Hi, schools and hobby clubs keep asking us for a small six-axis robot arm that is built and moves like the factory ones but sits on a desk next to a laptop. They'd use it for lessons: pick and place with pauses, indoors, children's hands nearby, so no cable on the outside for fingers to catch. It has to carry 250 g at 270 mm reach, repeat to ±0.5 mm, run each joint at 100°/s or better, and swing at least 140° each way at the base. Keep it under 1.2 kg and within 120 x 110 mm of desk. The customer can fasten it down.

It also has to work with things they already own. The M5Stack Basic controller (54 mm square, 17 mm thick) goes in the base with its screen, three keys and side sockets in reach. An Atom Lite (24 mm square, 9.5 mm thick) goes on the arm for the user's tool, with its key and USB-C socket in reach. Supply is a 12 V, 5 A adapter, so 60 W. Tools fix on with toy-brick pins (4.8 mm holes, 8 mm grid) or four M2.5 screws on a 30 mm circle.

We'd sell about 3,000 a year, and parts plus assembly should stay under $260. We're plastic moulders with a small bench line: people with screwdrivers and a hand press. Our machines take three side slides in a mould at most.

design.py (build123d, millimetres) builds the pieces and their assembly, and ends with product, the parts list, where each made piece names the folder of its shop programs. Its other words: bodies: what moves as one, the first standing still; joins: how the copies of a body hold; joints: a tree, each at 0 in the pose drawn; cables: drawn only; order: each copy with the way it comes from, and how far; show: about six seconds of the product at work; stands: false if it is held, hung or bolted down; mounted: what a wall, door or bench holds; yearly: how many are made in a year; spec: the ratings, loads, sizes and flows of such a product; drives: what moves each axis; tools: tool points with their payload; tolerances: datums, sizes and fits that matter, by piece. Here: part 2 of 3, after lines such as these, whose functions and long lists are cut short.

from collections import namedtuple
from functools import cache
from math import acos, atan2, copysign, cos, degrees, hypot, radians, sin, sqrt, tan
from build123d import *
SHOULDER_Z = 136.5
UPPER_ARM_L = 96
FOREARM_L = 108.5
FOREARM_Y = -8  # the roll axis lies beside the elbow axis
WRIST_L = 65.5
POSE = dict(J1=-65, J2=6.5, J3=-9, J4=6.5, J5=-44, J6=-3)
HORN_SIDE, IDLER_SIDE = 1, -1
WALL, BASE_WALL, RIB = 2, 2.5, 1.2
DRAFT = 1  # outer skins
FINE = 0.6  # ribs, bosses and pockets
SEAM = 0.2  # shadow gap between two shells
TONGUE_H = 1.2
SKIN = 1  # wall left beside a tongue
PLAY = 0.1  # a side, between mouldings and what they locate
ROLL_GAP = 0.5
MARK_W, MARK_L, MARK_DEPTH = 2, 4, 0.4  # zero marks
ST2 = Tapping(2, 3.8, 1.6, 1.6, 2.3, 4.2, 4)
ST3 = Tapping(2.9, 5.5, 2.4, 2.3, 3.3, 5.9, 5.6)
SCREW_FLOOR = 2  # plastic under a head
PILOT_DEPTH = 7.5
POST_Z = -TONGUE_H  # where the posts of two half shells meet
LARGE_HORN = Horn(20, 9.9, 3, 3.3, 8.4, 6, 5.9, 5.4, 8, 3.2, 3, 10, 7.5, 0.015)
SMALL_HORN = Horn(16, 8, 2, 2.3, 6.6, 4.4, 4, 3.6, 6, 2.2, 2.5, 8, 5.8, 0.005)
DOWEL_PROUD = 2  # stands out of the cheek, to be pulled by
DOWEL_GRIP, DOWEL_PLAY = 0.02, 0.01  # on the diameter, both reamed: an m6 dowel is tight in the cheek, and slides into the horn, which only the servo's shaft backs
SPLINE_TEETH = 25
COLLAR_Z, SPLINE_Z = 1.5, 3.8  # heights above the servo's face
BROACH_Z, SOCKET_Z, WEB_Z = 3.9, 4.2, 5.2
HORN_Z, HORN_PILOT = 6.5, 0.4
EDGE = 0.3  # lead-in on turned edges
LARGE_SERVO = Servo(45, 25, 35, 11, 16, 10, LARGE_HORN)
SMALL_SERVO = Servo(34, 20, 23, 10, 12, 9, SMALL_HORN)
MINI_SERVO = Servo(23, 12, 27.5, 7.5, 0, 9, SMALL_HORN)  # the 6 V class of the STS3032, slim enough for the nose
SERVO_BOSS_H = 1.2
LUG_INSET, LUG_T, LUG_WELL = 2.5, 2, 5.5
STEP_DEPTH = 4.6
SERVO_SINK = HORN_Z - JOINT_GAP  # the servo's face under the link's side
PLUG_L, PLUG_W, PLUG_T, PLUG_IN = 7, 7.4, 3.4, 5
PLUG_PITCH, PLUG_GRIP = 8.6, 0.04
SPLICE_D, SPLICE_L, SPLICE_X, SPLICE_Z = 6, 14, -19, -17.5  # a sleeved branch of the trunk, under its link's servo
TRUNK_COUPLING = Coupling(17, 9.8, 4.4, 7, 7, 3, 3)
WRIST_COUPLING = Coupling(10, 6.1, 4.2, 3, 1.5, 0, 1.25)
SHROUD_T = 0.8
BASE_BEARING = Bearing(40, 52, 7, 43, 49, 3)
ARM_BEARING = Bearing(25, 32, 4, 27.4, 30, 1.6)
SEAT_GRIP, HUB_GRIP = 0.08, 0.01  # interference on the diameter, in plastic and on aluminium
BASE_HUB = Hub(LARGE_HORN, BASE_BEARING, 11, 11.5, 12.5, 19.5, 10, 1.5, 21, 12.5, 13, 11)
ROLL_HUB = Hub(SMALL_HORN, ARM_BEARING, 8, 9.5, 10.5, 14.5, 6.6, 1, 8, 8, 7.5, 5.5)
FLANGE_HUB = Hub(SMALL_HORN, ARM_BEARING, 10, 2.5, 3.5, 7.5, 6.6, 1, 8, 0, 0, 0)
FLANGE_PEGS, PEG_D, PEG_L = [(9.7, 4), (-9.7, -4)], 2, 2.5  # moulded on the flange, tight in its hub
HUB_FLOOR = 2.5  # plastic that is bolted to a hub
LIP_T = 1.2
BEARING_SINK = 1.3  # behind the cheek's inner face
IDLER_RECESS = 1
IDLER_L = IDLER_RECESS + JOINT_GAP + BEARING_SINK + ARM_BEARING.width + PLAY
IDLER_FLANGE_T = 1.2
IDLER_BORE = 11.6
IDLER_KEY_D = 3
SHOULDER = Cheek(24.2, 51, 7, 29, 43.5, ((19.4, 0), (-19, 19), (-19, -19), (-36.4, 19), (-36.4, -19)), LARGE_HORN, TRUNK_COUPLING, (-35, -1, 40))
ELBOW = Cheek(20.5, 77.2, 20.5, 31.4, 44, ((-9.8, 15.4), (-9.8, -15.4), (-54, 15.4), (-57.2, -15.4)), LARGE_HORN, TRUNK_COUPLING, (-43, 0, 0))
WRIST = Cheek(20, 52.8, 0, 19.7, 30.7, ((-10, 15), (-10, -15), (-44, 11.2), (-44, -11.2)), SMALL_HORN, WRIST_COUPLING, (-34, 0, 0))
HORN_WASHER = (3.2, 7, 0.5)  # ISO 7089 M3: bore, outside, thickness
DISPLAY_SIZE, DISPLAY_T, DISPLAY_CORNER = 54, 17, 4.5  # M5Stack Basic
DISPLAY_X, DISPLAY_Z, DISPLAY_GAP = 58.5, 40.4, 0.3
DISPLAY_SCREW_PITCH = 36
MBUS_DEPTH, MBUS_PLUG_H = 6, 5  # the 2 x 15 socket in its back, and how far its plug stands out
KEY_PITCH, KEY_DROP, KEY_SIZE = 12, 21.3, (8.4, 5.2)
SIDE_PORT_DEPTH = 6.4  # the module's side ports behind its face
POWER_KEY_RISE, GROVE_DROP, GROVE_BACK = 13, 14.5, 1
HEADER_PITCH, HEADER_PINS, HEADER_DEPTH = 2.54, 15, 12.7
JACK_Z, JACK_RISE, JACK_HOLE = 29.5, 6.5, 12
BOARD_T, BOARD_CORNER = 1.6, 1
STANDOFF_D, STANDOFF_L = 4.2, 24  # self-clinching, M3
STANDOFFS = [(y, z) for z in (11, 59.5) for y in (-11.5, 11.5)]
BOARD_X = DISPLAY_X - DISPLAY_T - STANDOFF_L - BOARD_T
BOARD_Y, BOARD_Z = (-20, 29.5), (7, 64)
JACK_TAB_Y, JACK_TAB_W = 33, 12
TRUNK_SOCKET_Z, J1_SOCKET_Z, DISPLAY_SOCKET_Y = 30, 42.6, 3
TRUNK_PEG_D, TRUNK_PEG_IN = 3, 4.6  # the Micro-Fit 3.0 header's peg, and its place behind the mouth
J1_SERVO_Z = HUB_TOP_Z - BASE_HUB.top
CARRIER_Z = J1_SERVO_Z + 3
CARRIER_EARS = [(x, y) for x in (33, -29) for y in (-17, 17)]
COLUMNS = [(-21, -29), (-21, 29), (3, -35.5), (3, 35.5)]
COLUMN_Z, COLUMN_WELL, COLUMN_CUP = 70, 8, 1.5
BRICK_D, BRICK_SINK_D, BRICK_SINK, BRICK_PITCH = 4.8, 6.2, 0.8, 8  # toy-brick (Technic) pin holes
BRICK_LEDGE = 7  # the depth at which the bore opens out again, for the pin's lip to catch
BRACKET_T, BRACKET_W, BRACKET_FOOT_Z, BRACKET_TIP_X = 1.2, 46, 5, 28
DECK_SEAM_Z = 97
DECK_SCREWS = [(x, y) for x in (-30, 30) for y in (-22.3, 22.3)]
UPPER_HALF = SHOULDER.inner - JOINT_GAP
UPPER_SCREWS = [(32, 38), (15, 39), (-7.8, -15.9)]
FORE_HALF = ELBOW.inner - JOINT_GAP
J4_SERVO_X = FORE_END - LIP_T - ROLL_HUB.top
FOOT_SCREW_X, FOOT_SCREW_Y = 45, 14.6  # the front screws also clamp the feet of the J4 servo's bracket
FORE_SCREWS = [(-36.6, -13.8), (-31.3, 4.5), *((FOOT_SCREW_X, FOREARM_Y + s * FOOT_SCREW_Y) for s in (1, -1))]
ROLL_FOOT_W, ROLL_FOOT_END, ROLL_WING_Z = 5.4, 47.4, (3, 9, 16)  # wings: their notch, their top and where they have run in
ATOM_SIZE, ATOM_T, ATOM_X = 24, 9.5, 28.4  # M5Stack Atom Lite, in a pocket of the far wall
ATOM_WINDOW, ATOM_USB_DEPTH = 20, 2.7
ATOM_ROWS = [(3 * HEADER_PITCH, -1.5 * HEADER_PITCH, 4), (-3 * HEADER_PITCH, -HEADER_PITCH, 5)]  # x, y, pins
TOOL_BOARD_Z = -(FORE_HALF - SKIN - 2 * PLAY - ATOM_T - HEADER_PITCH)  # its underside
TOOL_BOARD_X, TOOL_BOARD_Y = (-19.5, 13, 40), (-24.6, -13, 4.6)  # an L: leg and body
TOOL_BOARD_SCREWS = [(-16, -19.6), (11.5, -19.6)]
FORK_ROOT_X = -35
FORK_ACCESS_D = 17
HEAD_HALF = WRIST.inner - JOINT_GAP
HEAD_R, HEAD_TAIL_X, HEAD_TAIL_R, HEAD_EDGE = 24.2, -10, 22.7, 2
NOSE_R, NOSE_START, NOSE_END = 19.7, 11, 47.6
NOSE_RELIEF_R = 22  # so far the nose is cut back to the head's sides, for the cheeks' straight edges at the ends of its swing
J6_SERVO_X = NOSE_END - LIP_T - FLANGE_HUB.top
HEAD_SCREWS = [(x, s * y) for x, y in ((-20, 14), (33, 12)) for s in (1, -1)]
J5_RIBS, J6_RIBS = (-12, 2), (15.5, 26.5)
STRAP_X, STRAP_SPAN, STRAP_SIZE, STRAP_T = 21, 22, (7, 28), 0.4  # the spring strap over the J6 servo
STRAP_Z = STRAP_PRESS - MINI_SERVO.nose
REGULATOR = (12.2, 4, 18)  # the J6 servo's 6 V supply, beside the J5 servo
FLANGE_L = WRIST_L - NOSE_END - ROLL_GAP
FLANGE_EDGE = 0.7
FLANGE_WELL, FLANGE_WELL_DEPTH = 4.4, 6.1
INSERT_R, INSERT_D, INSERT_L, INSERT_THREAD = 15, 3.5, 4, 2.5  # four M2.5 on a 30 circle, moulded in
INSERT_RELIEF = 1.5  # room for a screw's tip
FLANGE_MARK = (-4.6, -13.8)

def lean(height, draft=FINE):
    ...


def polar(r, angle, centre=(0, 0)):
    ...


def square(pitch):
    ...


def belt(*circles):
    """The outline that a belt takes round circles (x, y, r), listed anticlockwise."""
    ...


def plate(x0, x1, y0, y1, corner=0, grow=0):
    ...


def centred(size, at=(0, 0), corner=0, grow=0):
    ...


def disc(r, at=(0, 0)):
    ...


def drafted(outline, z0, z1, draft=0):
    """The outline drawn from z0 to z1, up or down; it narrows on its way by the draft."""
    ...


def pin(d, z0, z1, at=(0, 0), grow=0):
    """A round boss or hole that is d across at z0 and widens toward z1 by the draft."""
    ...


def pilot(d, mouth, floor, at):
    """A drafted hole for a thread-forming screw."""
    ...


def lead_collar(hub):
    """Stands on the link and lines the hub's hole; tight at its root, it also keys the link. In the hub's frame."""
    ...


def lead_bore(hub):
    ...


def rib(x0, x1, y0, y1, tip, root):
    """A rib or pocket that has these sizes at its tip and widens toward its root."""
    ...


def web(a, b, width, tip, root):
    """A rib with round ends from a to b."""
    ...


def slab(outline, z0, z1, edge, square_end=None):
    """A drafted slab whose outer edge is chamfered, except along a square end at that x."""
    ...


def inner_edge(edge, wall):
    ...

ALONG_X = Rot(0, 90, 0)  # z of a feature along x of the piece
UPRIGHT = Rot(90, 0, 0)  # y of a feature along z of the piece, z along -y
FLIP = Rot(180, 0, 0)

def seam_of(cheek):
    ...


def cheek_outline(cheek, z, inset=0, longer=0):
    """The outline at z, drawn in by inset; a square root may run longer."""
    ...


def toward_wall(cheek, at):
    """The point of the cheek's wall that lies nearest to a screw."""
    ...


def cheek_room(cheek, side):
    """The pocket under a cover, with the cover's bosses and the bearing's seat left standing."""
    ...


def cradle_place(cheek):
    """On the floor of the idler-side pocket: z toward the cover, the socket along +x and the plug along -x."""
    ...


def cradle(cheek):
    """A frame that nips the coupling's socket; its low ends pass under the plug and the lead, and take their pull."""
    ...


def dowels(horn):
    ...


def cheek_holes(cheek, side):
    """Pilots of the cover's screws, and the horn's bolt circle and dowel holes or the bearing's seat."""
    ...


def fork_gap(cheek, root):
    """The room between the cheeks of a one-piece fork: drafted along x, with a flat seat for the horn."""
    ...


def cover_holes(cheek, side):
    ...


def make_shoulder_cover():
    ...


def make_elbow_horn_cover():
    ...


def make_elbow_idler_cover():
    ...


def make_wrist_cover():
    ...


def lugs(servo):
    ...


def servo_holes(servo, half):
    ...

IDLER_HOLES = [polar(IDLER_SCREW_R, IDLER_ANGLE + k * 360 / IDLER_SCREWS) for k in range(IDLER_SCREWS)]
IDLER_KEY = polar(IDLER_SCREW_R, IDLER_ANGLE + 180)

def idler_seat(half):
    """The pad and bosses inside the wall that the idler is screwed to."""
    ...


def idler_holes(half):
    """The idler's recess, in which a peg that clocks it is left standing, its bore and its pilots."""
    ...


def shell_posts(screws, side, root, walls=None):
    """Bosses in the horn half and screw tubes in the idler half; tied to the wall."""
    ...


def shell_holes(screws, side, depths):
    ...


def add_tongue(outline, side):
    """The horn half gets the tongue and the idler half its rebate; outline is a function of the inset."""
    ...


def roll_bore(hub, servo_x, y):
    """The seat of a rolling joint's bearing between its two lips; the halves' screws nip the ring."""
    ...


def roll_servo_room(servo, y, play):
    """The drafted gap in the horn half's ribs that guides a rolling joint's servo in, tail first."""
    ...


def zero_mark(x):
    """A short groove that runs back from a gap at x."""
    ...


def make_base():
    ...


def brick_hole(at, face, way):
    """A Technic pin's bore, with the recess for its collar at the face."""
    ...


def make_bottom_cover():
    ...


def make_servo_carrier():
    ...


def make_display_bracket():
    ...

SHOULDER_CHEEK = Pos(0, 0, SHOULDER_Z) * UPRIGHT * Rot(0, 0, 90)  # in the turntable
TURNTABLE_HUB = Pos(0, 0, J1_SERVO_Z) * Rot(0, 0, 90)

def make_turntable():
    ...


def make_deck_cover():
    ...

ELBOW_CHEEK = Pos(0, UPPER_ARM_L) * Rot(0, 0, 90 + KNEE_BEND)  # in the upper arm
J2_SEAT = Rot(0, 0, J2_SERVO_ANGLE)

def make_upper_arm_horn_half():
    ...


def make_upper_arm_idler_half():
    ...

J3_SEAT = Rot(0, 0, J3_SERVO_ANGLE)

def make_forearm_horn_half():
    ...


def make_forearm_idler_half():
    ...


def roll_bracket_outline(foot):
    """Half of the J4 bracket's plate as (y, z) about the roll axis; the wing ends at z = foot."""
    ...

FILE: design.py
def make_roll_bracket():
    """Carries the J4 servo by its four lugs; the servo's face lies on x = 0 and the roll axis is x."""
    t, end = BRACKET_T, ROLL_FOOT_END - J4_SERVO_X
    half = roll_bracket_outline(POST_Z + 2 * t)
    with BuildPart() as bracket:
        with BuildSketch(Plane.YZ):
            Polygon(*half, *((-y, z) for y, z in reversed(half)), align=None)
            Circle(SMALL_SERVO.boss / 2 + PLAY, mode=Mode.SUBTRACT)
            with Locations(*((y, -x) for x, y in lugs(SMALL_SERVO))):
                Circle(SMALL_HORN.thread / 2, mode=Mode.SUBTRACT)
        extrude(amount=t)
        for s in (1, -1):
            with BuildSketch(Plane.XZ.offset(s * FOOT_SCREW_Y)):
                Polygon((0, POST_Z), (end, POST_Z), (end, POST_Z + t), (t, POST_Z + t), (t, POST_Z + 2.1 * t), (0, POST_Z + 2.1 * t), align=None)
                fillet(vertices().sort_by_distance((0, POST_Z))[0], 2 * t)
                fillet(vertices().sort_by_distance((t, POST_Z + t))[0], t)
            extrude(amount=ROLL_FOOT_W / 2, both=True)
        add([pin(ST2.clear, POST_Z, POST_Z + t, (FOOT_SCREW_X - J4_SERVO_X, s * FOOT_SCREW_Y)) for s in (1, -1)], mode=Mode.SUBTRACT)
    return bracket.part


# ---------------------------------------------------------------- wrist
FORK_HUB_X = -WRIST.length - ROLL_GAP - LIP_T
FORK_HUB = Pos(FORK_HUB_X - ROLL_HUB.top, 0) * ALONG_X


def fork_access(grow=0):
    """The driver's way through the root's front wall, which also faces the screws' seat."""
    grow += lean(FORK_ROOT_X + 1 - FORK_HUB_X)
    return ALONG_X * drafted(belt((0, 0, FORK_ACCESS_D / 2 + grow), (ROLL_HUB.cable_r, 0, ROLL_HUB.cable_bore / 2 + 1 + grow)), FORK_ROOT_X + 1, FORK_HUB_X + HUB_FLOOR, FINE)


def make_wrist_fork():
    seam, rear = seam_of(WRIST), -WRIST.length
    with BuildPart() as fork:
        add([drafted(cheek_outline(WRIST, 0, longer=2), 0, side * seam, DRAFT) for side in (1, -1)])
        split(bisect_by=Plane.YZ.offset(rear))
        add(ALONG_X * pin(ARM_BEARING.land, FORK_HUB_X, rear))
        add(fork_gap(WRIST, FORK_ROOT_X), mode=Mode.SUBTRACT)
        for side in (HORN_SIDE, IDLER_SIDE):
            with BuildPart(mode=Mode.SUBTRACT):
                add(drafted(cheek_outline(WRIST, seam, WALL), side * seam, 0, FINE))
                add(rib(FORK_ROOT_X - WALL, 30, -30, 30, side * seam, 0), mode=Mode.SUBTRACT)  # leaves the tunnel through the root
                add(cheek_room(WRIST, side))
                for at in WRIST.screws[2:]:
                    add([pin(ST2.boss, side * seam, 0, at, FINE), web(at, toward_wall(WRIST, at), RIB, side * (seam - WALL), 0)], mode=Mode.SUBTRACT)
            add(cheek_holes(WRIST, side) + [pilot(ST2.pilot, side * seam, side * (seam - PILOT_DEPTH), at) for at in WRIST.screws[2:]], mode=Mode.SUBTRACT)
        add([*cradle(WRIST), FORK_HUB * lead_collar(ROLL_HUB)])
        holes = [(ROLL_HUB.pilot + 2 * PLAY, (0, 0)), *((SMALL_HORN.clear, at) for at in square(ROLL_HUB.square))]
        add([fork_access(), FORK_HUB * lead_bore(ROLL_HUB), *(ALONG_X * pin(d, FORK_HUB_X, FORK_HUB_X + HUB_FLOOR + 1, at) for d, at in holes)], mode=Mode.SUBTRACT)
    return fork.part


def head_outline(inset):
    return belt((0, 0, HEAD_R - inset), (HEAD_TAIL_X, 0, HEAD_TAIL_R - inset))


def head_form(side, wall=0):
    start, inset = (-side * 2 * TONGUE_H, wall - lean(2 * TONGUE_H, DRAFT)) if wall else (side * SEAM / 2, 0)
    end = J6_SERVO_X + FLANGE_HUB.seat_z - PLAY - LIP_T if wall == WALL else NOSE_END - wall
    with BuildPart() as nose:
        add(ALONG_X * Rot(0, 0, 90 - 90 * side) * pin(2 * (NOSE_R - wall), NOSE_START + wall, end + 1))
        add(drafted(plate(-10, end, -30, 30), start, side * 30, FINE), mode=Mode.INTERSECT)
        add(pin(2 * (NOSE_RELIEF_R + wall), side * (HEAD_HALF - wall), side * 30), mode=Mode.SUBTRACT)  # clears the fork's cheek
    with BuildPart() as form:
        add(slab(head_outline(inset), start, side * (HEAD_HALF - wall), inner_edge(HEAD_EDGE, wall)))
        add(nose.part)
    return form.part


STRAP_SCREWS = [(STRAP_X, s * STRAP_SPAN / 2) for s in (1, -1)]
REGULATOR_AT = (sum(J5_RIBS) / 2, -SMALL_SERVO.width / 2 - REGULATOR[1] / 2 - 2 * PLAY, HEAD_HALF - WALL - REGULATOR[2])


def head_half(side):
    root = side * (NOSE_R + 1)
    walls = [(HEAD_TAIL_X + (x - HEAD_TAIL_X) * 1.2, y * 1.2) if x < 0 else None for x, y in HEAD_SCREWS]
    x, y, z = REGULATOR_AT
    with BuildPart() as room:
        add(head_form(side, WALL))
        add(shell_posts(HEAD_SCREWS, side, abs(root), walls), mode=Mode.SUBTRACT)
        if side == HORN_SIDE:
            with BuildPart(mode=Mode.SUBTRACT):  # the J6 servo's bed
                add([rib(v - RIB / 2, v + RIB / 2, -25, 25, 2 * TONGUE_H, root) for v in J6_RIBS])
                add(roll_servo_room(MINI_SERVO, 0, 0), mode=Mode.SUBTRACT)
            add([pin(ST2.boss + 0.4, HEAD_HALF - SERVO_SINK, HEAD_HALF, at, FINE) for at in lugs(SMALL_SERVO)], mode=Mode.SUBTRACT)
            add([rib(v - RIB / 2, v + RIB / 2, s * (SMALL_SERVO.width / 2 + 0.2), s * 30, 2 * TONGUE_H, root) for v in J5_RIBS for s in (1, -1)], mode=Mode.SUBTRACT)
            back = y - REGULATOR[1] / 2 - 3 * PLAY
            add(rib(*J5_RIBS, back - RIB, back, 2 * TONGUE_H, root), mode=Mode.SUBTRACT)  # closes the regulator's pocket
        else:
            add([*idler_seat(HEAD_HALF), rib(x - RIB / 2, x + RIB / 2, y + REGULATOR[1] / 2 - 0.3, -30, z - 3 * PLAY, root)], mode=Mode.SUBTRACT)  # and keeps the regulator in it
    with BuildPart() as half:
        add(head_form(side))
        add(drafted(plate(J6_SERVO_X - 4, NOSE_END, -NOSE_R, NOSE_R, grow=-SKIN), 0, side * SEAM))  # the halves close on the bearing
        add_tongue(lambda inset: head_outline(inset) + plate(0, J6_SERVO_X - 1, -NOSE_R, NOSE_R, grow=-inset), side)
        add([room.part, roll_bore(FLANGE_HUB, J6_SERVO_X, 0)], mode=Mode.SUBTRACT)
        holes = shell_holes(HEAD_SCREWS, side, [HEAD_HALF] * 2 + [14] * 2)
        if side == HORN_SIDE:
            add([pin(ST2.boss + 0.2, STRAP_Z, root, at, FINE) & ALONG_X * pin(2 * NOSE_R - WALL, 0, NOSE_END) for at in STRAP_SCREWS])
            holes += [pilot(ST2.pilot, STRAP_Z, STRAP_Z + PILOT_DEPTH, at) for at in STRAP_SCREWS]
            holes += servo_holes(SMALL_SERVO, HEAD_HALF) + [drafted(zero_mark(NOSE_END - 0.6), root, NOSE_R - MARK_DEPTH)]
        else:
            holes += idler_holes(HEAD_HALF)
        add(holes, mode=Mode.SUBTRACT)
    return half.part


def make_head_horn_half():
    return head_half(HORN_SIDE)


def make_head_idler_half():
    return head_half(IDLER_SIDE)


def make_servo_strap():
    """Screwed down over the J6 servo, which bows it."""
    with BuildPart() as strap:
        with BuildSketch():
            Rectangle(*STRAP_SIZE)
            with GridLocations(0, STRAP_SPAN, 1, 2):
                Circle(ST2.clear / 2, mode=Mode.SUBTRACT)
        extrude(amount=STRAP_T)
    return strap.part


BRICK_GRID = [(i * BRICK_PITCH, j * BRICK_PITCH) for i in (-1, 0, 1) for j in (-1, 0, 1)]
INSERTS = [polar(INSERT_R, 90 * k) for k in range(4)]
FLANGE_HUB_Z = -FLANGE_L - ROLL_GAP - LIP_T


def insert_pin(at):
    return pin(INSERT_THREAD, 0, -INSERT_L - INSERT_RELIEF, at)


def make_tool_flange():
    """The tool face lies on z = 0."""
    back = -FLANGE_L
    spigot = Rot(0, 0, 45) * pin(ARM_BEARING.land - 1.4, FLANGE_HUB_Z, -SKIN, grow=DRAFT)
    with BuildPart() as room:
        add(pin(2 * (NOSE_R - lean(FLANGE_L, DRAFT) - WALL), -WALL, back, grow=DRAFT))
        add([spigot, *(pin(BRICK_SINK_D + 2 * RIB, -BRICK_LEDGE - WALL, 0, at, FINE) for at in square(2 * BRICK_PITCH))], mode=Mode.SUBTRACT)
        add([web(at, (at[0] * 1.2, at[1] * 1.2), INSERT_D + 3.2, -INSERT_L - 3, 0) for at in INSERTS], mode=Mode.SUBTRACT)
    with BuildPart() as flange:
        add(pin(2 * (NOSE_R - lean(FLANGE_L, DRAFT)), 0, back, grow=DRAFT))
        fillet(edges().sort_by(Axis.Z)[-1], FLANGE_EDGE)
        add(room.part, mode=Mode.SUBTRACT)
        add([spigot, *(pin(PEG_D + SEAT_GRIP - 2 * lean(PEG_L, 2), FLANGE_HUB_Z - PEG_L, FLANGE_HUB_Z, at, 2) for at in FLANGE_PEGS)])
        # Each pin hole is cored out from behind up to its ledge
        holes = [hole for at in BRICK_GRID for hole in (*brick_hole(at, 0, -1), pin(BRICK_SINK_D, -BRICK_LEDGE, FLANGE_HUB_Z, at, FINE))]
        for at in square(FLANGE_HUB.square):
            holes += [pin(FLANGE_WELL - 0.1, -FLANGE_WELL_DEPTH, 0, at, FINE), pin(SMALL_HORN.clear, -FLANGE_WELL_DEPTH, FLANGE_HUB_Z, at, FINE), pin(FLANGE_WELL + 1.2, -BRICK_SINK, 0, at, FINE)]
        holes += [hole for at in INSERTS for hole in (pin(INSERT_D, 0, -INSERT_L, at), insert_pin(at))]
        holes += [pin(FLANGE_HUB.pilot + 2 * PLAY, FLANGE_HUB_Z + FLANGE_HUB.pilot_h + SEAM, FLANGE_HUB_Z, grow=FINE), pin(MARK_W + 0.4, 0, -MARK_DEPTH, FLANGE_MARK)]
        add(holes, mode=Mode.SUBTRACT)
    return flange.part


def make_idler():
    """A hollow stub axle, its seat turned after moulding; its nose lies on z = 0."""
    r, top = (ARM_BEARING.bore + SEAT_GRIP) / 2, IDLER_L + IDLER_FLANGE_T
    with BuildPart() as idler:
        with BuildSketch(Plane.XZ):
            Polygon((IDLER_BORE / 2, 0), (r - 0.5, 0), (r, 0.5), (r, IDLER_L), (ARM_BEARING.land / 2, IDLER_L), (ARM_BEARING.land / 2, top), (r - 1.3, top),
                    (r - 1.9, top - 0.6), (r - WALL, SCREW_FLOOR), (IDLER_BORE / 2 + 0.4, SCREW_FLOOR), (IDLER_BORE / 2, SCREW_FLOOR - 0.4), align=None)
        revolve(axis=Axis.Z)
        with Locations(*((x, y, SCREW_FLOOR) for x, y in IDLER_HOLES)):
            Hole(ST2.clear / 2, SCREW_FLOOR)
        with Locations((*IDLER_KEY, SCREW_FLOOR)):
            Hole(IDLER_KEY_D / 2, SCREW_FLOOR)
    return idler.part


# ---------------------------------------------------------------- horns and hubs; z = 0 is the servo's face
def spline_corners(horn, play=0):
    return [polar((horn.root if k % 2 else horn.spline) / 2 + play, k * 180 / SPLINE_TEETH) for k in range(2 * SPLINE_TEETH)]


def spline_outline(horn, play=0):
    with BuildSketch() as outline:
        Polygon(*spline_corners(horn, play), align=None)
    return outline.sketch


def horn_profile(horn):
    """The outside, from the splined end to the pilot's end, as (r, z)."""
    r, p, top = horn.d / 2, horn.pilot / 2, HORN_Z + HORN_PILOT
    return [(r - EDGE, COLLAR_Z), (r, COLLAR_Z + EDGE), (r, HORN_Z - EDGE), (r - EDGE, HORN_Z), (p, HORN_Z), (p, top - 0.2), (p - 0.2, top)]


def hub_profile(hub):
    neck, land, seat, p, top = hub.neck / 2, hub.bearing.land / 2, (hub.bearing.bore + HUB_GRIP) / 2, hub.pilot / 2, hub.top + hub.pilot_h
    return [(neck - EDGE, COLLAR_Z), (neck, COLLAR_Z + EDGE), (neck, hub.flange_z), (land, hub.flange_z), (land, hub.seat_z), (seat, hub.seat_z),
            (seat, hub.top - EDGE), (seat - EDGE, hub.top), (p, hub.top), (p, top - EDGE), (p - EDGE, top)]


def splined(profile, horn, pitch, key_d, keys):
    """A turned body with the spline's socket, the centre screw's well, four tapped holes and the holes that key the link to it."""
    top = profile[-1][1]
    with BuildPart() as body:
        with BuildSketch(Plane.XZ):
            Polygon((0, COLLAR_Z), *profile, (0, top), align=None)
        revolve(axis=Axis.Z)
        with Locations((0, 0, top)):
            CounterBoreHole(horn.clear / 2, horn.well / 2, top - WEB_Z)
            with Locations(*square(pitch)):
                Hole(horn.thread / 2)
            with Locations(*keys):
                Hole(key_d / 2)
        add([pin(horn.root, COLLAR_Z, SOCKET_Z), drafted(spline_outline(horn, -horn.grip), COLLAR_Z, BROACH_Z)], mode=Mode.SUBTRACT)
    return body.part


def make_large_horn():
    return splined(horn_profile(LARGE_HORN), LARGE_HORN, LARGE_HORN.square, LARGE_HORN.dowel + DOWEL_PLAY, dowels(LARGE_HORN))


def make_small_horn():
    return splined(horn_profile(SMALL_HORN), SMALL_HORN, SMALL_HORN.square, SMALL_HORN.dowel + DOWEL_PLAY, dowels(SMALL_HORN))


def make_base_hub():
    return splined(hub_profile(BASE_HUB), LARGE_HORN, BASE_HUB.square, BASE_HUB.cable_d, [(BASE_HUB.cable_r, 0)])


def make_roll_hub():
    return splined(hub_profile(ROLL_HUB), SMALL_HORN, ROLL_HUB.square, ROLL_HUB.cable_d, [(ROLL_HUB.cable_r, 0)])


def make_flange_hub():
    return splined(hub_profile(FLANGE_HUB), SMALL_HORN, FLANGE_HUB.square, PEG_D, FLANGE_PEGS)


# ---------------------------------------------------------------- circuit boards, bare
def base_board_corners():
    """x along the base's y, y along its z; the parts face the display."""
    (y0, y1), (z0, z1), half = BOARD_Y, BOARD_Z, JACK_TAB_W / 2
    return [(y0, z0), (y1, z0), (y1, JACK_Z - half), (JACK_TAB_Y, JACK_Z - half), (JACK_TAB_Y, JACK_Z + half), (y1, JACK_Z + half), (y1, z1), (y0, z1)]


def tool_board_corners():
    (x0, x1, x2), (y0, y1, y2) = TOOL_BOARD_X, TOOL_BOARD_Y
    return [(x0, y0), (x2, y0), (x2, y2), (x1, y2), (x1, y1), (x0, y1)]

def board(corners, holes):
    with BuildPart() as laminate:
        with BuildSketch():
            Polygon(*corners, align=None)
            fillet(vertices(), BOARD_CORNER)
            add([disc(d / 2, at) for d, at in holes], mode=Mode.SUBTRACT)
        extrude(amount=BOARD_T)
    return laminate.part


def make_base_board():
    return board(base_board_corners(), [*((3.2, at) for at in STANDOFFS), (TRUNK_PEG_D, (BOARD_Y[0] + TRUNK_PEG_IN, TRUNK_SOCKET_Z))])


def make_tool_board():
    return board(tool_board_corners(), [(2.2, at) for at in TOOL_BOARD_SCREWS])


# ---------------------------------------------------------------- bought parts
def plug_z(servo):
    return STEP_DEPTH / 2 - servo.height


def servo_case(servo):
    """The output's axis is z, the face lies on z = 0 and the long end points to -x; two bus sockets face a step in the back."""
    half, tail = servo.width / 2, servo.nose - servo.length
    with BuildPart() as case:
        extrude(plate(tail, servo.nose, -half, half, 2), -servo.height)
        add([pin(servo.boss, 0, SERVO_BOSS_H)])
        add(pin(servo.horn.collar + 2 * PLAY, SERVO_BOSS_H, -6), mode=Mode.SUBTRACT)
        if servo.step:
            for x, y in lugs(servo):
                out = 1 if x > 0 else -1
                inside = x - out * (LUG_WELL - LUG_INSET), y - (LUG_WELL - LUG_INSET) * y / abs(y)
                add([drafted(plate(inside[0], x + out * 5, inside[1], 2 * y, 2), -LUG_T, -servo.height), pin(ST2.clear, 0, -LUG_T, (x, y))], mode=Mode.SUBTRACT)
            add(drafted(plate(-servo.step, servo.nose, -half, half), STEP_DEPTH - servo.height, -servo.height), mode=Mode.SUBTRACT)
            with Locations(*((-servo.step, s * PLUG_PITCH / 2, plug_z(servo)) for s in (1, -1))):
                Box(2 * PLUG_IN, PLUG_W, PLUG_T - PLUG_GRIP, mode=Mode.SUBTRACT)
    return case.part


def servo_output(horn):
    with BuildPart() as shaft:
        add(pin(horn.collar, -6 + PLAY, COLLAR_Z))
        add(drafted(spline_outline(horn), COLLAR_Z, SPLINE_Z))
        with Locations((0, 0, SPLINE_Z)):
            Hole(horn.thread / 2, SPLINE_Z + 3)
    return shaft.part


def make_plug():  # its key and locking ramp are left off
    """A three-way crimp housing; its leads leave at x = 0 toward +x."""
    with BuildPart() as plug:
        Box(PLUG_L, PLUG_W, PLUG_T, align=(Align.MAX, Align.CENTER, Align.CENTER))
        with BuildSketch(Plane.YZ):
            with GridLocations(2.2, 0, 3, 1):
                Rectangle(1.6, 2.2)
        extrude(amount=-0.4, mode=Mode.SUBTRACT)
    return plug.part


def coupling_socket(size):
    """The shrouded half: it lies on z = 0, with its mouth at x = 0."""
    with BuildPart() as socket:
        Box(size.length, size.width, size.height, align=(Align.MIN, Align.CENTER, Align.MIN))
        with BuildSketch(Plane.YZ), Locations((0, size.height / 2)):
            Rectangle(size.width - 2 * SHROUD_T, size.height - 2 * SHROUD_T - PLUG_GRIP)
        extrude(amount=size.nose, mode=Mode.SUBTRACT)
    return socket.part


def coupling_plug(size):  # its keys and the hook of its latch are left off
    """As it sits in its socket."""
    with BuildPart() as plug:
        with BuildSketch(Plane.YZ.offset(-size.grip)), Locations((0, size.height / 2)):
            Rectangle(size.width - 2 * SHROUD_T, size.height - 2 * SHROUD_T)
        extrude(amount=size.grip + size.nose)
        if size.latch:
            top = size.height + size.latch
            add([drafted(plate(-3, -1.5, -1.7, 1.7), size.height - SHROUD_T, top), drafted(plate(-size.grip, 5, -1.7, 1.7), top - SKIN, top)])
    return plug.part


def make_splice():
    """The sleeve over the welded joints of a branch; the leads run along x."""
    with BuildPart() as sleeve:
        Cylinder(SPLICE_D / 2, SPLICE_L, rotation=(0, 90, 0))
        chamfer(edges().filter_by(GeomType.CIRCLE), 0.5)
    return sleeve.part


def make_regulator():
    with BuildPart() as module:
        extrude(centred(REGULATOR[:2], corner=1), REGULATOR[2])
    return module.part


def make_dowel(horn):
    with BuildPart() as dowel:
        Cylinder(horn.dowel / 2, horn.dowel_l, align=(Align.CENTER, Align.CENTER, Align.MIN))
        chamfer(edges().filter_by(GeomType.CIRCLE), horn.dowel / 10)
    return dowel.part


def make_standoff():
    with BuildPart() as standoff:
        Cylinder(STANDOFF_D / 2, STANDOFF_L, align=(Align.CENTER, Align.CENTER, Align.MIN))
        Hole(1.5)
    return standoff.part


def bearing_ring(bearing, outer):  # the balls and their cage are one torus on the outer ring
    """One side lies on z = 0."""
    pitch, w = (bearing.bore + bearing.outer) / 4, bearing.width
    r0, r1 = (pitch + 0.35 * bearing.ball, bearing.outer / 2) if outer else (bearing.bore / 2, pitch - 0.3 * bearing.ball)
    with BuildPart() as ring:
        with BuildSketch(Plane.XZ):
            with Locations(((r0 + r1) / 2, w / 2)):
                Rectangle(r1 - r0, w)
            chamfer(vertices(), 0.15)
            with Locations((pitch, w / 2)):
                if outer:
                    Circle(bearing.ball / 2)
                else:
                    Circle(bearing.ball / 2 + 0.03, mode=Mode.SUBTRACT)
        revolve(axis=Axis.Z)
    return ring.part


def screw(d, length, head, head_h, point, drive="cross"):
    """The origin lies under the head."""
    with BuildPart() as body:
        with BuildSketch(Plane.XZ):
            tip = 0.1 * d if point > 0.5 else d / 2 - point
            Polygon((0, -length), (tip, -length), (d / 2, point - length), (d / 2, 0), (head / 2, 0), (head / 2, 0.45 * head_h), (0.3 * head, head_h), (0, head_h), align=None)
        revolve(axis=Axis.Z)
        with BuildSketch(Plane.XY.offset(head_h)):
            if drive == "cross":
                Rectangle(0.5 * head, 0.13 * head)
                Rectangle(0.13 * head, 0.5 * head)
            else:
                RegularPolygon(1, 6, major_radius=False)
        extrude(amount=-0.6 * head_h, mode=Mode.SUBTRACT)
    return body.part


def tapping_screw(size, length):
    return screw(size.d, length, size.head, size.head_h, 0.8 * size.d)


def make_horn_washer():
    bore, outside, thickness = HORN_WASHER
    with BuildPart() as washer:
        Cylinder(outside / 2, thickness, align=(Align.CENTER, Align.CENTER, Align.MIN))
        Hole(bore / 2)
    return washer.part


def make_insert():
    with BuildPart() as insert:
        Cylinder(INSERT_D / 2, INSERT_L, align=(Align.CENTER, Align.CENTER, Align.MAX))
        Hole(INSERT_THREAD / 2)
    return insert.part


# The display module's frame: z out of the screen, with the face on z = 0; x to the right, y up
SCREEN = (-21, 21, -15.3, 15.5)
KEYS = [(k * KEY_PITCH, -KEY_DROP) for k in (-1, 0, 1)]
POWER_KEY, USB_SOCKET, GROVE_SOCKET = (3.6, 7.8), (3.3, 9), (5, 10.2)  # deep, high
MODULE_SIDE = Pos(-DISPLAY_SIZE / 2, 0, -SIDE_PORT_DEPTH) * Rot(0, -90, 0)  # z out of the left side, x toward the face
HEADER_X = SIDE_PORT_DEPTH - HEADER_DEPTH


def header_outline():
    return centred((HEADER_PITCH, HEADER_PINS * HEADER_PITCH), (HEADER_X, 0))


def mbus_outline(grow=0):
    return centred((2 * HEADER_PITCH, HEADER_PINS * HEADER_PITCH), (DISPLAY_SOCKET_Y, 0), grow=grow)


def make_display_plug():  # its thirty pins are drawn as one blade
    with BuildPart() as plug:
        add([drafted(mbus_outline(), -DISPLAY_T, -DISPLAY_T - MBUS_PLUG_H), drafted(mbus_outline(PLUG_GRIP / 2 - SKIN), -DISPLAY_T, MBUS_DEPTH - DISPLAY_T)])
    return plug.part


def make_display_module():
    with BuildPart() as module:
        extrude(centred((DISPLAY_SIZE, DISPLAY_SIZE), corner=DISPLAY_CORNER), -DISPLAY_T)
        chamfer(faces().sort_by(Axis.Z)[-1].edges(), 0.8)
        add([drafted(plate(*SCREEN), 0, -1), *(drafted(centred(KEY_SIZE, at, 0.8), 0, -1) for at in KEYS)], mode=Mode.SUBTRACT)
        ports = [(centred(POWER_KEY, (0, POWER_KEY_RISE), 0.8), 1), (centred(USB_SOCKET, (0, 0), 1.5), 6.5), (centred(GROVE_SOCKET, (-GROVE_BACK, -GROVE_DROP)), 6), (header_outline(), 7)]
        add([MODULE_SIDE * drafted(outline, 0, -depth) for outline, depth in ports], mode=Mode.SUBTRACT)
        add([pin(3, -DISPLAY_T, 6 - DISPLAY_T, at) for at in square(DISPLAY_SCREW_PITCH)], mode=Mode.SUBTRACT)
        add(drafted(mbus_outline(-SKIN), -DISPLAY_T, MBUS_DEPTH - DISPLAY_T), mode=Mode.SUBTRACT)
    return module.part


def make_screen():
    with BuildPart() as glass:
        add(drafted(plate(*SCREEN), -1, -0.1))
    return glass.part


def key(size, height):
    with BuildPart() as cap:
        extrude(centred(size, corner=0.8), height)
        chamfer(faces().sort_by(Axis.Z)[-1].edges(), 0.25)
    return cap.part


def make_usb_socket():  # USB-C
    with BuildPart() as socket:
        extrude(centred(USB_SOCKET, corner=1.5), -6.5)
        extrude(centred(USB_SOCKET, corner=1.5, grow=-0.35), -6, mode=Mode.SUBTRACT)
        add(drafted(centred((0.7, 6.6)), -6, -1.5))
    return socket.part


def make_grove_socket():  # four ways at 2.0
    with BuildPart() as socket:
        extrude(centred(GROVE_SOCKET), -6)
        extrude(centred(GROVE_SOCKET, grow=-0.6), -5, mode=Mode.SUBTRACT)
        with Locations((0, 0, -3)), GridLocations(0, 2, 1, 4):
            Box(0.5, 0.5, 4)
    return socket.part


def make_pin_row():  # fifteen pins at 2.54
    with BuildPart() as row:
        add(drafted(header_outline(), -7, -6.5))
        with Locations((HEADER_X, 0, -3.4)), GridLocations(0, HEADER_PITCH, 1, HEADER_PINS):
            Box(0.64, 0.64, 6.2)
    return row.part


def make_atom():
    """Its face, with the key and the lamp, lies on z = 0, and its USB-C socket faces -y; the two pin rows that it is plugged onto are drawn with it."""
    with BuildPart() as atom:
        extrude(centred((ATOM_SIZE, ATOM_SIZE), corner=3), -ATOM_T)
        chamfer(faces().sort_by(Axis.Z)[-1].edges(), 0.4)
        Cylinder(5, 0.6, mode=Mode.SUBTRACT)
        with BuildSketch(Plane.XZ.offset(ATOM_SIZE / 2)), Locations((0, -ATOM_USB_DEPTH)):
            RectangleRounded(*USB_SOCKET[::-1], 1.5)
        extrude(amount=-6.5, mode=Mode.SUBTRACT)
        add([drafted(centred((HEADER_PITCH, n * HEADER_PITCH), (x, y)), -ATOM_T, -ATOM_T - HEADER_PITCH) for x, y, n in ATOM_ROWS])
    return atom.part


# ---------------------------------------------------------------- where everything stands
TURNTABLE = Rot(0, 0, POSE["J1"])
UPPER_ARM = TURNTABLE * Pos(0, 0, SHOULDER_Z) * UPRIGHT * Rot(0, 0, POSE["J2"])
FOREARM = UPPER_ARM * Pos(0, UPPER_ARM_L) * Rot(0, 0, POSE["J3"])
FORK = FOREARM * Pos(FOREARM_L, FOREARM_Y) * Rot(POSE["J4"], 0, 0)
HEAD = FORK * Rot(0, 0, POSE["J5"])
FLANGE = HEAD * Pos(WRIST_L, 0) * ALONG_X * Rot(0, 0, POSE["J6"])
DISPLAY = Location(Plane((DISPLAY_X, 0, DISPLAY_Z), x_dir=(0, 1, 0), z_dir=(1, 0, 0)))
BASE_BOARD = Location(Plane.YZ.offset(BOARD_X))
TOOL_BOARD = FOREARM * Pos(0, 0, TOOL_BOARD_Z)
ATOM = TOOL_BOARD * Pos(ATOM_X, FOREARM_Y, -HEADER_PITCH - ATOM_T) * FLIP

# The three pitch joints: the cheeks and their frame, and the link's half width and its servo's frame
Pitch = namedtuple("Pitch", "name cheek frame half seat servo")
PITCHES = [Pitch("Shoulder", SHOULDER, TURNTABLE * SHOULDER_CHEEK, UPPER_HALF, UPPER_ARM * J2_SEAT, LARGE_SERVO),
           Pitch("Elbow", ELBOW, UPPER_ARM * ELBOW_CHEEK, FORE_HALF, FOREARM * J3_SEAT, LARGE_SERVO),
           Pitch("Wrist", WRIST, FORK, HEAD_HALF, HEAD, SMALL_SERVO)]
J2_CASE, J3_CASE, J5_CASE = (p.seat * Pos(0, 0, p.half - SERVO_SINK) for p in PITCHES)
J2_HORN, J3_HORN, J5_HORN = (p.frame * Pos(0, 0, p.cheek.inner - HORN_Z) for p in PITCHES)
J1_CASE, J1_HUB = Pos(0, 0, J1_SERVO_Z), TURNTABLE * TURNTABLE_HUB
J4_CASE, J4_HUB = FOREARM * Pos(J4_SERVO_X, FOREARM_Y) * ALONG_X, FORK * FORK_HUB
J6_CASE, J6_HUB = HEAD * Pos(J6_SERVO_X, 0) * ALONG_X, FLANGE * Pos(0, 0, J6_SERVO_X - WRIST_L)
ROLL_BRACKET = FOREARM * Pos(J4_SERVO_X, FOREARM_Y)
STRAP = HEAD * Pos(STRAP_X, 0, STRAP_Z) * FLIP
LUGGED = [(J1_CASE, LARGE_SERVO), (J2_CASE, LARGE_SERVO), (J3_CASE, LARGE_SERVO), (J5_CASE, SMALL_SERVO)]
IDLERS = [p.seat * Pos(0, 0, IDLER_RECESS - p.half) * FLIP for p in PITCHES]
ARM_BEARINGS = [p.frame * Pos(0, 0, -p.cheek.inner - BEARING_SINK) * FLIP for p in PITCHES] + [J4_HUB * Pos(0, 0, ROLL_HUB.seat_z), J6_HUB * Pos(0, 0, FLANGE_HUB.seat_z)]
J1_BEARING = J1_HUB * Pos(0, 0, BASE_HUB.seat_z)
COUPLINGS = [p.frame * cradle_place(p.cheek) for p in PITCHES]
SPLICES = [p.seat * Pos(SPLICE_X, 0, SPLICE_Z) for p in PITCHES[:2]]


def covers(pitch):
    return [pitch.frame * turn * Pos(0, 0, seam_of(pitch.cheek)) for turn in (Location(), FLIP)]


def cover_screws(pitch):
    return [lid * Pos(*at, SCREW_FLOOR) for lid, side in zip(covers(pitch), (HORN_SIDE, IDLER_SIDE)) for at in cover_holes(pitch.cheek, side)]


def horn_screws(pitch, washer=0):
    return [pitch.frame * Pos(*at, pitch.cheek.inner + pitch.cheek.horn.floor + washer) for at in square(pitch.cheek.horn.square)]


def horn_dowels(pitch):
    horn = pitch.cheek.horn
    return [pitch.frame * Pos(*at, pitch.cheek.inner + horn.floor + DOWEL_PROUD - horn.dowel_l) for at in dowels(horn)]


def hub_screws(place, hub):
    return [place * Pos(*at, hub.top + HUB_FLOOR) for at in square(hub.square)]


def shell_screws(link, screws):
    return [link * Pos(*at, POST_Z - SCREW_FLOOR) * FLIP for at in screws]


def plug_at(case, servo, side):
    return case * Pos(PLUG_L - PLUG_IN - servo.step, side * PLUG_PITCH / 2, plug_z(servo))


PLUGS = [plug_at(J1_CASE, LARGE_SERVO, -1), plug_at(J2_CASE, LARGE_SERVO, 1), plug_at(J3_CASE, LARGE_SERVO, 1),
         *(plug_at(case, SMALL_SERVO, side) for case in (J4_CASE, J5_CASE) for side in (1, -1))]

if __name__ == "__main__":
    shoulder, elbow, wrist = PITCHES
    shoulder_cover, wrist_cover = make_shoulder_cover(), make_wrist_cover()
    large_horn, idler, standoff, splice = make_large_horn(), make_idler(), make_standoff(), make_splice()
    large_dowel, small_dowel, trunk_socket, trunk_plug = make_dowel(LARGE_HORN), make_dowel(SMALL_HORN), coupling_socket(TRUNK_COUPLING), coupling_plug(TRUNK_COUPLING)
    plug, insert, washer = make_plug(), make_insert(), make_horn_washer()
    large_case, small_case = servo_case(LARGE_SERVO), servo_case(SMALL_SERVO)
    large_output, small_output = servo_output(LARGE_HORN), servo_output(SMALL_HORN)
    arm_outer, arm_inner, front_key = bearing_ring(ARM_BEARING, True), bearing_ring(ARM_BEARING, False), key(KEY_SIZE, 1.6)
    st2x6, st2x8, st3 = tapping_screw(ST2, 6), tapping_screw(ST2, 8), tapping_screw(ST3, 9.5)
    m2x4, m2x6, m2x16 = (screw(2, length, 4, 1.6, 0.24) for length in (4, 6, 16))
    m3x8, m3x6 = screw(3, 8, 5.6, 2.4, 0.36), screw(3, 6, 5.7, 1.65, 0.36, "socket")
    assembly = Compound(children=[
        make_base(),  # Base-1
        make_bottom_cover(),  # Bottom cover-1
        make_servo_carrier(),  # Servo carrier-1
        make_display_bracket(),  # Display bracket-1
        *[BASE_BOARD * Pos(*at, BOARD_T + STANDOFF_L) * FLIP * standoff for at in STANDOFFS],  # Standoff
        BASE_BOARD * make_base_board(),  # Base board-1
        DISPLAY * make_display_plug(),  # Display plug-1
        DISPLAY * make_display_module(),  # Display module-1
        DISPLAY * make_screen(),  # Display screen-1
        *[DISPLAY * Pos(*at, -1) * front_key for at in KEYS],  # Display key
        DISPLAY * MODULE_SIDE * Pos(0, POWER_KEY_RISE, -1) * key(POWER_KEY, 1.3),  # Display power key-1
        DISPLAY * MODULE_SIDE * make_usb_socket(),  # Display USB socket-1
        DISPLAY * MODULE_SIDE * Pos(-GROVE_BACK, -GROVE_DROP) * make_grove_socket(),  # Display Grove socket-1
        DISPLAY * MODULE_SIDE * make_pin_row(),  # Display pin row-1
        TURNTABLE * make_turntable(),  # Turntable-1
        TURNTABLE * make_deck_cover(),  # Deck cover-1
        UPPER_ARM * make_upper_arm_horn_half(),  # Upper arm horn half-1
        UPPER_ARM * make_upper_arm_idler_half(),  # Upper arm idler half-1
        FOREARM * make_forearm_horn_half(),  # Forearm horn half-1
        FOREARM * make_forearm_idler_half(),  # Forearm idler half-1
        TOOL_BOARD * make_tool_board(),  # Tool board-1
        ATOM * make_atom(),  # Atom module-1
        ROLL_BRACKET * make_roll_bracket(),  # Roll bracket-1
        FORK * make_wrist_fork(),  # Wrist fork-1
        HEAD * make_head_horn_half(),  # Head horn half-1
        HEAD * make_head_idler_half(),  # Head idler half-1
        STRAP * make_servo_strap(),  # Servo strap-1
        HEAD * Pos(*REGULATOR_AT) * make_regulator(),  # Step-down module-1
        FLANGE * make_tool_flange(),  # Tool flange-1
        *[FLANGE * Pos(*at) * insert for at in INSERTS],  # Flange insert
        *[place * shoulder_cover for place in covers(shoulder)],  # Shoulder cover
        covers(elbow)[0] * make_elbow_horn_cover(),  # Elbow horn cover-1
        covers(elbow)[1] * make_elbow_idler_cover(),  # Elbow idler cover-1
        *[place * wrist_cover for place in covers(wrist)],  # Wrist cover
        *[place * large_case for place in (J1_CASE, J2_CASE, J3_CASE)],  # Large servo case
        *[place * large_output for place in (J1_HUB, J2_HORN, J3_HORN)],  # Large servo output
        *[place * small_case for place in (J4_CASE, J5_CASE)],  # Small servo case
        *[place * small_output for place in (J4_HUB, J5_HORN)],  # Small servo output
        J6_CASE * servo_case(MINI_SERVO),  # Mini servo case-1
        J6_HUB * small_output,  # Mini servo output-1
        *[place * plug for place in PLUGS],  # Bus plug
        *[place * trunk_socket for place in COUPLINGS[:2]],  # Trunk socket
        *[place * trunk_plug for place in COUPLINGS[:2]],  # Trunk plug
        COUPLINGS[2] * coupling_socket(WRIST_COUPLING),  # Wrist socket-1
        COUPLINGS[2] * coupling_plug(WRIST_COUPLING),  # Wrist plug-1
        *[place * splice for place in SPLICES],  # Splice
        J1_HUB * make_base_hub(),  # Base hub-1
        *[place * large_horn for place in (J2_HORN, J3_HORN)],  # Large horn
        J5_HORN * make_small_horn(),  # Small horn-1
        J4_HUB * make_roll_hub(),  # Roll hub-1
        J6_HUB * make_flange_hub(),  # Flange hub-1
        *[place * large_dowel for place in horn_dowels(shoulder) + horn_dowels(elbow)],  # Large dowel
        *[place * small_dowel for place in horn_dowels(wrist)],  # Small dowel
        *[place * idler for place in IDLERS],  # Idler
        J1_BEARING * bearing_ring(BASE_BEARING, True),  # Base bearing outer ring-1
        J1_BEARING * bearing_ring(BASE_BEARING, False),  # Base bearing inner ring-1
        *[place * arm_outer for place in ARM_BEARINGS],  # Arm bearing outer ring
        *[place * arm_inner for place in ARM_BEARINGS],  # Arm bearing inner ring
        *[place * Pos(0, 0, WEB_Z) * m3x6 for place in (J1_HUB, J2_HORN, J3_HORN)],  # Large centre screw
        *[place * Pos(0, 0, WEB_Z) * m2x6 for place in (J4_HUB, J5_HORN, J6_HUB)],  # Small centre screw
        *[place * m3x8 for place in hub_screws(J1_HUB, BASE_HUB) + horn_screws(shoulder, HORN_WASHER[2]) + horn_screws(elbow, HORN_WASHER[2])],  # Large horn screw
        *[place * washer for place in horn_screws(shoulder) + horn_screws(elbow)],  # Horn washer
        *[place * m2x6 for place in hub_screws(J4_HUB, ROLL_HUB) + horn_screws(wrist)],  # Small horn screw
        *[FLANGE * Pos(*at, -FLANGE_WELL_DEPTH) * m2x16 for at in square(FLANGE_HUB.square)],  # Flange screw
        *[J4_CASE * Pos(*at, -LUG_T) * FLIP * m2x4 for at in lugs(SMALL_SERVO)],  # Roll servo screw
        *[HEAD * Pos(*at, STRAP_Z - STRAP_T) * FLIP * st2x6 for at in STRAP_SCREWS],  # Strap screw
        *[case * Pos(*at, -LUG_T) * FLIP * st2x6 for case, servo in LUGGED for at in lugs(servo)],  # Servo screw
        *[place * Pos(*at, SCREW_FLOOR) * st2x6 for place in IDLERS for at in IDLER_HOLES],  # Idler screw
        *[place * st2x8 for place in shell_screws(UPPER_ARM, UPPER_SCREWS)],  # Upper arm screw
        *[place * st2x8 for place in shell_screws(FOREARM, FORE_SCREWS)],  # Forearm screw
        *[place * st2x8 for place in shell_screws(HEAD, HEAD_SCREWS)],  # Head screw
        *[place * st2x6 for place in cover_screws(shoulder)],  # Shoulder cover screw
        *[place * st2x6 for place in cover_screws(elbow)],  # Elbow cover screw
        *[place * st2x6 for place in cover_screws(wrist)],  # Wrist cover screw
        *[TOOL_BOARD * Pos(*at, BOARD_T) * st2x6 for at in TOOL_BOARD_SCREWS],  # Tool board screw
        *[TURNTABLE * Pos(*at, DECK_SEAM_Z + SCREW_FLOOR) * st3 for at in DECK_SCREWS],  # Deck screw
        *[Pos(x, y, CARRIER_Z - BRACKET_T * (x > 0)) * FLIP * st3 for x, y in CARRIER_EARS],  # Carrier screw
        *[Pos(*at, COLUMN_Z - SCREW_FLOOR) * FLIP * st3 for at in COLUMNS],  # Bottom screw
        *[DISPLAY * Pos(*at, -DISPLAY_T - BRACKET_T) * FLIP * m3x6 for at in square(DISPLAY_SCREW_PITCH)],  # Display screw
        *[BASE_BOARD * Pos(*at) * FLIP * m3x6 for at in STANDOFFS],  # Base board screw
    ])


# ---------------------------------------------------------------- the product
def copies(name, *numbers):
    return [f"{name}-{n}" for n in numbers]


def run(name, first, last):
    return copies(name, *range(first, last + 1))


def point(frame, *xyz):
    return [round(v, 3) for v in (frame * Pos(*xyz)).position]


def way(frame, *xyz):
    return [round(v, 5) for v in (frame * Pos(*xyz)).position - frame.position]


def put(names, frame=None, *xyz, travel=40):
    return {"put": names} if frame is None else {"put": names, "from": way(frame, *xyz), "travel": travel}


def made(name, material="ABS", finish="#b9bfbb plastic", **more):
    return {name: {"folder": name.lower().replace(" ", "_"), "material": material, "finish": finish, **more}}


def bought(name, material, finish, grams, **more):
    return {"bought": name, "material": material, "finish": finish, "grams": grams, **more}


def tapped(d, places, z0, z1):
    return [{"male": False, "d": d, "pitch": {2: 0.4, 3: 0.5}[d], "from": [*at, z0], "to": [*at, z1]} for at in places]


def servo_pieces(size, name, grams, horn):
    return {f"{size} servo case": bought(name, "pa6, glass-filled", "black plastic", grams - 1.5),
            f"{size} servo output": bought(name, "brass", "brass", 1.5, threads=tapped(horn.thread, [(0, 0)], SPLINE_Z, -3))}


def bearing_pieces(size, name, outer, inner):
    return {f"{size} bearing outer ring": bought(name, "bearing steel", "ground steel", outer), f"{size} bearing inner ring": bought(name, "bearing steel", "ground steel", inner)}


def rings(k):
    return [f"Arm bearing outer ring-{k}", f"Arm bearing inner ring-{k}"]


def coupling(k):
    return [f"Trunk socket-{k}", f"Trunk plug-{k}"] if k < 3 else ["Wrist socket-1", "Wrist plug-1"]


def servo_unit(size, k):
    return [f"{size} servo case-{k}", f"{size} servo output-{k}"]


WORLD = Location()
DARK = "#3a3e45 plastic"
M5 = "M5Stack Basic controller module on its stacking bus base, 54 x 54 x 17, 2 inch screen, M-Bus socket at the back, 5 V 0.5 A"
DISPLAY_PARTS = ["Display module-1", "Display screen-1", *run("Display key", 1, 3), "Display power key-1", "Display USB socket-1", "Display Grove socket-1", "Display pin row-1"]
PIECES = {
    **made("Base", finish=DARK), **made("Bottom cover", finish=DARK), **made("Servo carrier", finish=DARK),
    **made("Display bracket", "galvanised steel DX51D", "zinc steel"),
    **made("Roll bracket", "galvanised steel DX51D", "zinc steel",
           threads=[{"male": False, "d": 2, "pitch": 0.4, "from": [0, y, -x], "to": [BRACKET_T, y, -x]} for x, y in lugs(SMALL_SERVO)]),
    **made("Servo strap", "stainless spring steel 301", "stainless steel", flexible=True),
    **made("Base board", "FR4", "green"), **made("Tool board", "FR4", "green"),
    **made("Turntable"), **made("Deck cover"), **made("Shoulder cover"), **made("Elbow horn cover"), **made("Elbow idler cover"), **made("Wrist cover"),
    **made("Upper arm horn half"), **made("Upper arm idler half"), **made("Forearm horn half"), **made("Forearm idler half"),
    **made("Wrist fork"), **made("Head horn half"), **made("Head idler half"), **made("Tool flange"),
    **made("Idler", "acetal (POM)", "white plastic"),
    **made("Base hub", "aluminium 6061-T6", "aluminium", threads=tapped(3, square(BASE_HUB.square), BASE_HUB.top, BASE_HUB.flange_z)),
    **made("Roll hub", "aluminium 6061-T6", "aluminium", threads=tapped(2, square(ROLL_HUB.square), ROLL_HUB.top, ROLL_HUB.flange_z)),
    **made("Flange hub", "aluminium 6061-T6", "aluminium", threads=tapped(2, square(FLANGE_HUB.square), FLANGE_HUB.top, FLANGE_HUB.flange_z)),
    **made("Large horn", "aluminium 6061-T6", "aluminium", threads=tapped(3, square(LARGE_HORN.square), HORN_Z, COLLAR_Z)),
    **made("Small horn", "aluminium 6061-T6", "aluminium", threads=tapped(2, square(SMALL_HORN.square), HORN_Z, COLLAR_Z)),
    **servo_pieces("Large", "serial bus servo 45 x 25 x 35, 345:1 metal gears, 12 bit magnetic encoder, 12 V 2.7 A, 2.9 N m stall", 58, LARGE_HORN),
    **servo_pieces("Small", "serial bus servo 34 x 20 x 23, 320:1 metal gears, 12 bit magnetic encoder, 12 V 1 A, 0.87 N m stall", 23, SMALL_HORN),
    **servo_pieces("Mini", "serial bus servo 23 x 12 x 27.5, metal gears, 12 bit magnetic encoder, 6 V 1.2 A, 0.44 N m stall", 20, SMALL_HORN),
    **bearing_pieces("Base", "thin section ball bearing 6808, 40 x 52 x 7, 3.4 kN", 18.6, 13.3),
    **bearing_pieces("Arm", "thin section ball bearing 6705, 25 x 32 x 4, 0.84 kN", 4.2, 2.9),
    "Display module": bought(M5, "PC", "black plastic", 42, threads=tapped(3, square(DISPLAY_SCREW_PITCH), -DISPLAY_T, 6 - DISPLAY_T)),
    "Display screen": bought(M5, "glass", "#14171a plastic", 4), "Display key": bought(M5, "PC", "white plastic", 0.1),
    "Display power key": bought(M5, "PC", "#c0201e plastic", 0.1), "Display USB socket": bought(M5, "stainless steel", "stainless steel", 0.5),
    "Display Grove socket": bought(M5, "PA6", "#6a1520 plastic", 0.3), "Display pin row": bought(M5, "brass", "brass", 0.6),
    "Atom module": bought("M5Stack Atom Lite controller module 24 x 24 x 9.5, 5 V 0.2 A", "PC", "#e4e6e4 plastic", 6),
    "Bus plug": bought("keyed crimp plug, 3 ways, 3 A, on its lead", "PA6", "white plastic", 0.3),
    "Trunk plug": bought("Micro-Fit 3.0 latching crimp plug, 3 ways, 8.5 A, on its lead", "PA6", "black plastic", 0.8),
    "Trunk socket": bought("Micro-Fit 3.0 in-line crimp socket, 3 ways, 8.5 A, on its lead", "PA6", "black plastic", 0.9),
    "Wrist plug": bought("PicoBlade keyed crimp plug, 3 ways, 2 A, on its lead", "PA6", "white plastic", 0.1),
    "Wrist socket": bought("PicoBlade in-line crimp socket, 3 ways, 2 A, on its lead", "PA6", "white plastic", 0.2),
    "Display plug": bought("M-Bus pin plug, 2 x 15 at 2.54, on its lead", "PA6", "black plastic", 2),
    "Splice": bought("harness splice, 3 cores welded, in a heat-shrink sleeve, on its lead", "rubber", "black rubber", 0.5),
    "Step-down module": bought("in-line step-down module for a servo, 12 V to 6 V 2 A, in a sleeve, 18 x 12 x 4", "FR4", "black plastic", 2),
    "Horn washer": {"bought": "ISO7089 M3"}, "Standoff": {"bought": "STANDOFF M3x24"},
    "Large dowel": {"bought": "ISO2338 3x10"}, "Small dowel": {"bought": "ISO2338 2.5x8"},
    "Flange insert": {"bought": "INSERT M2.5x4", "finish": "brass"},
    # Screws under reversing torque have a locking patch, since liquid thread lock cracks ABS
    "Large centre screw": {"bought": "ISO7380 M3x6 nylon patch"}, "Large horn screw": {"bought": "ISO7045 M3x8 nylon patch"},
    "Small centre screw": {"bought": "ISO7045 M2x6 nylon patch"}, "Small horn screw": {"bought": "ISO7045 M2x6 nylon patch"},
    "Flange screw": {"bought": "ISO7045 M2x16 nylon patch"}, "Roll servo screw": {"bought": "ISO7045 M2x4 nylon patch"},
    "Display screw": {"bought": "ISO7380 M3x6"}, "Base board screw": {"bought": "ISO7380 M3x6"},
    **{f"{use} screw": {"bought": "TAPPING 2x6"} for use in ("Servo", "Idler", "Shoulder cover", "Elbow cover", "Wrist cover", "Tool board", "Strap")},
    **{f"{use} screw": {"bought": "TAPPING 2x8"} for use in ("Upper arm", "Forearm", "Head")},
    **{f"{use} screw": {"bought": "TAPPING 2.9x9.5"} for use in ("Deck", "Carrier", "Bottom")},
}

BODIES = {
    "base": ["Base-1"],
    "turntable": ["Turntable-1", "Deck cover-1", *run("Deck screw", 1, 4), *run("Shoulder cover", 1, 2), *run("Shoulder cover screw", 1, 10), "Base hub-1", "Base bearing inner ring-1",
                  *run("Large servo output", 1, 2), *run("Large centre screw", 1, 2), "Large horn-1", *run("Large horn screw", 1, 8), *run("Horn washer", 1, 4), *run("Large dowel", 1, 2),
                  "Arm bearing outer ring-1", *coupling(1)],
    "upper arm": ["Upper arm horn half-1", "Upper arm idler half-1", *run("Upper arm screw", 1, 3), "Elbow horn cover-1", "Elbow idler cover-1", *run("Elbow cover screw", 1, 8),
                  "Large servo case-2", *run("Servo screw", 5, 8), "Bus plug-2", "Splice-1", "Idler-1", *run("Idler screw", 1, 3), "Arm bearing inner ring-1",
                  "Large servo output-3", "Large centre screw-3", "Large horn-2", *run("Large horn screw", 9, 12), *run("Horn washer", 5, 8), *run("Large dowel", 3, 4),
                  "Arm bearing outer ring-2", *coupling(2)],
    "forearm": ["Forearm horn half-1", "Forearm idler half-1", *run("Forearm screw", 1, 4), "Large servo case-3", *run("Servo screw", 9, 12), *run("Bus plug", 3, 5), "Splice-2",
                "Idler-2", *run("Idler screw", 4, 6), "Arm bearing inner ring-2", "Tool board-1", *run("Tool board screw", 1, 2), "Atom module-1",
                "Small servo case-1", "Roll bracket-1", *run("Roll servo screw", 1, 4), "Arm bearing outer ring-4"],
    "wrist fork": ["Wrist fork-1", *run("Wrist cover", 1, 2), *run("Wrist cover screw", 1, 8), "Roll hub-1", "Arm bearing inner ring-4", *run("Small servo output", 1, 2),
                   *run("Small centre screw", 1, 2), "Small horn-1", *run("Small horn screw", 1, 8), *run("Small dowel", 1, 2), "Arm bearing outer ring-3", *coupling(3)],
    "head": ["Head horn half-1", "Head idler half-1", *run("Head screw", 1, 4), "Small servo case-2", *run("Servo screw", 13, 16), *run("Bus plug", 6, 7), "Step-down module-1",
             "Idler-3", *run("Idler screw", 7, 9), "Arm bearing inner ring-3", "Mini servo case-1", "Servo strap-1", *run("Strap screw", 1, 2), "Arm bearing outer ring-5"],
    "flange": ["Tool flange-1", *run("Flange insert", 1, 4), "Flange hub-1", "Arm bearing inner ring-5", "Mini servo output-1", "Small centre screw-3", *run("Flange screw", 1, 4)],
}


def hinge(name, on, moves, frame, low, high):
    return {"name": name, "type": "hinge", "on": on, "moves": moves, "at": point(frame, 0, 0, 0), "axis": way(frame, 0, 0, 1), "range": [low, high]}


JOINTS = [hinge("J1", "base", "turntable", J1_BEARING, -160 - POSE["J1"], 160 - POSE["J1"]),
          hinge("J2", "turntable", "upper arm", UPPER_ARM, -85, 90),
          hinge("J3", "upper arm", "forearm", FOREARM, 0, 225),
          hinge("J4", "forearm", "wrist fork", ARM_BEARINGS[3], -160 - POSE["J4"], 160 - POSE["J4"]),
          hinge("J5", "wrist fork", "head", HEAD, -100 - POSE["J5"], 100 - POSE["J5"]),
          hinge("J6", "head", "flange", ARM_BEARINGS[4], -180 - POSE["J6"], 180 - POSE["J6"])]
RATINGS = {"Large": (1.0, 2.9), "Small": (0.28, 0.87), "Mini": (0.15, 0.44)}  # N m: lasting, stall
DRIVES = [{"joint": f"J{n + 1}", "by": servo_unit(size, k), "rated": RATINGS[size][0], "peak": RATINGS[size][1], "speed": 120, "brake": False}
          for n, (size, k) in enumerate([("Large", 1), ("Large", 2), ("Large", 3), ("Small", 1), ("Small", 2), ("Mini", 1)])]
PLUGGED = [*run("Large servo case", 1, 3), *copies("Small servo case", 1, 1, 2, 2)]
CHEEKS = [("Turntable-1", "Turntable-1"), ("Upper arm horn half-1", "Upper arm idler half-1"), ("Wrist fork-1", "Wrist fork-1")]  # horn side, idler side
HORNS = ["Large horn-1", "Large horn-2", "Small horn-1"]
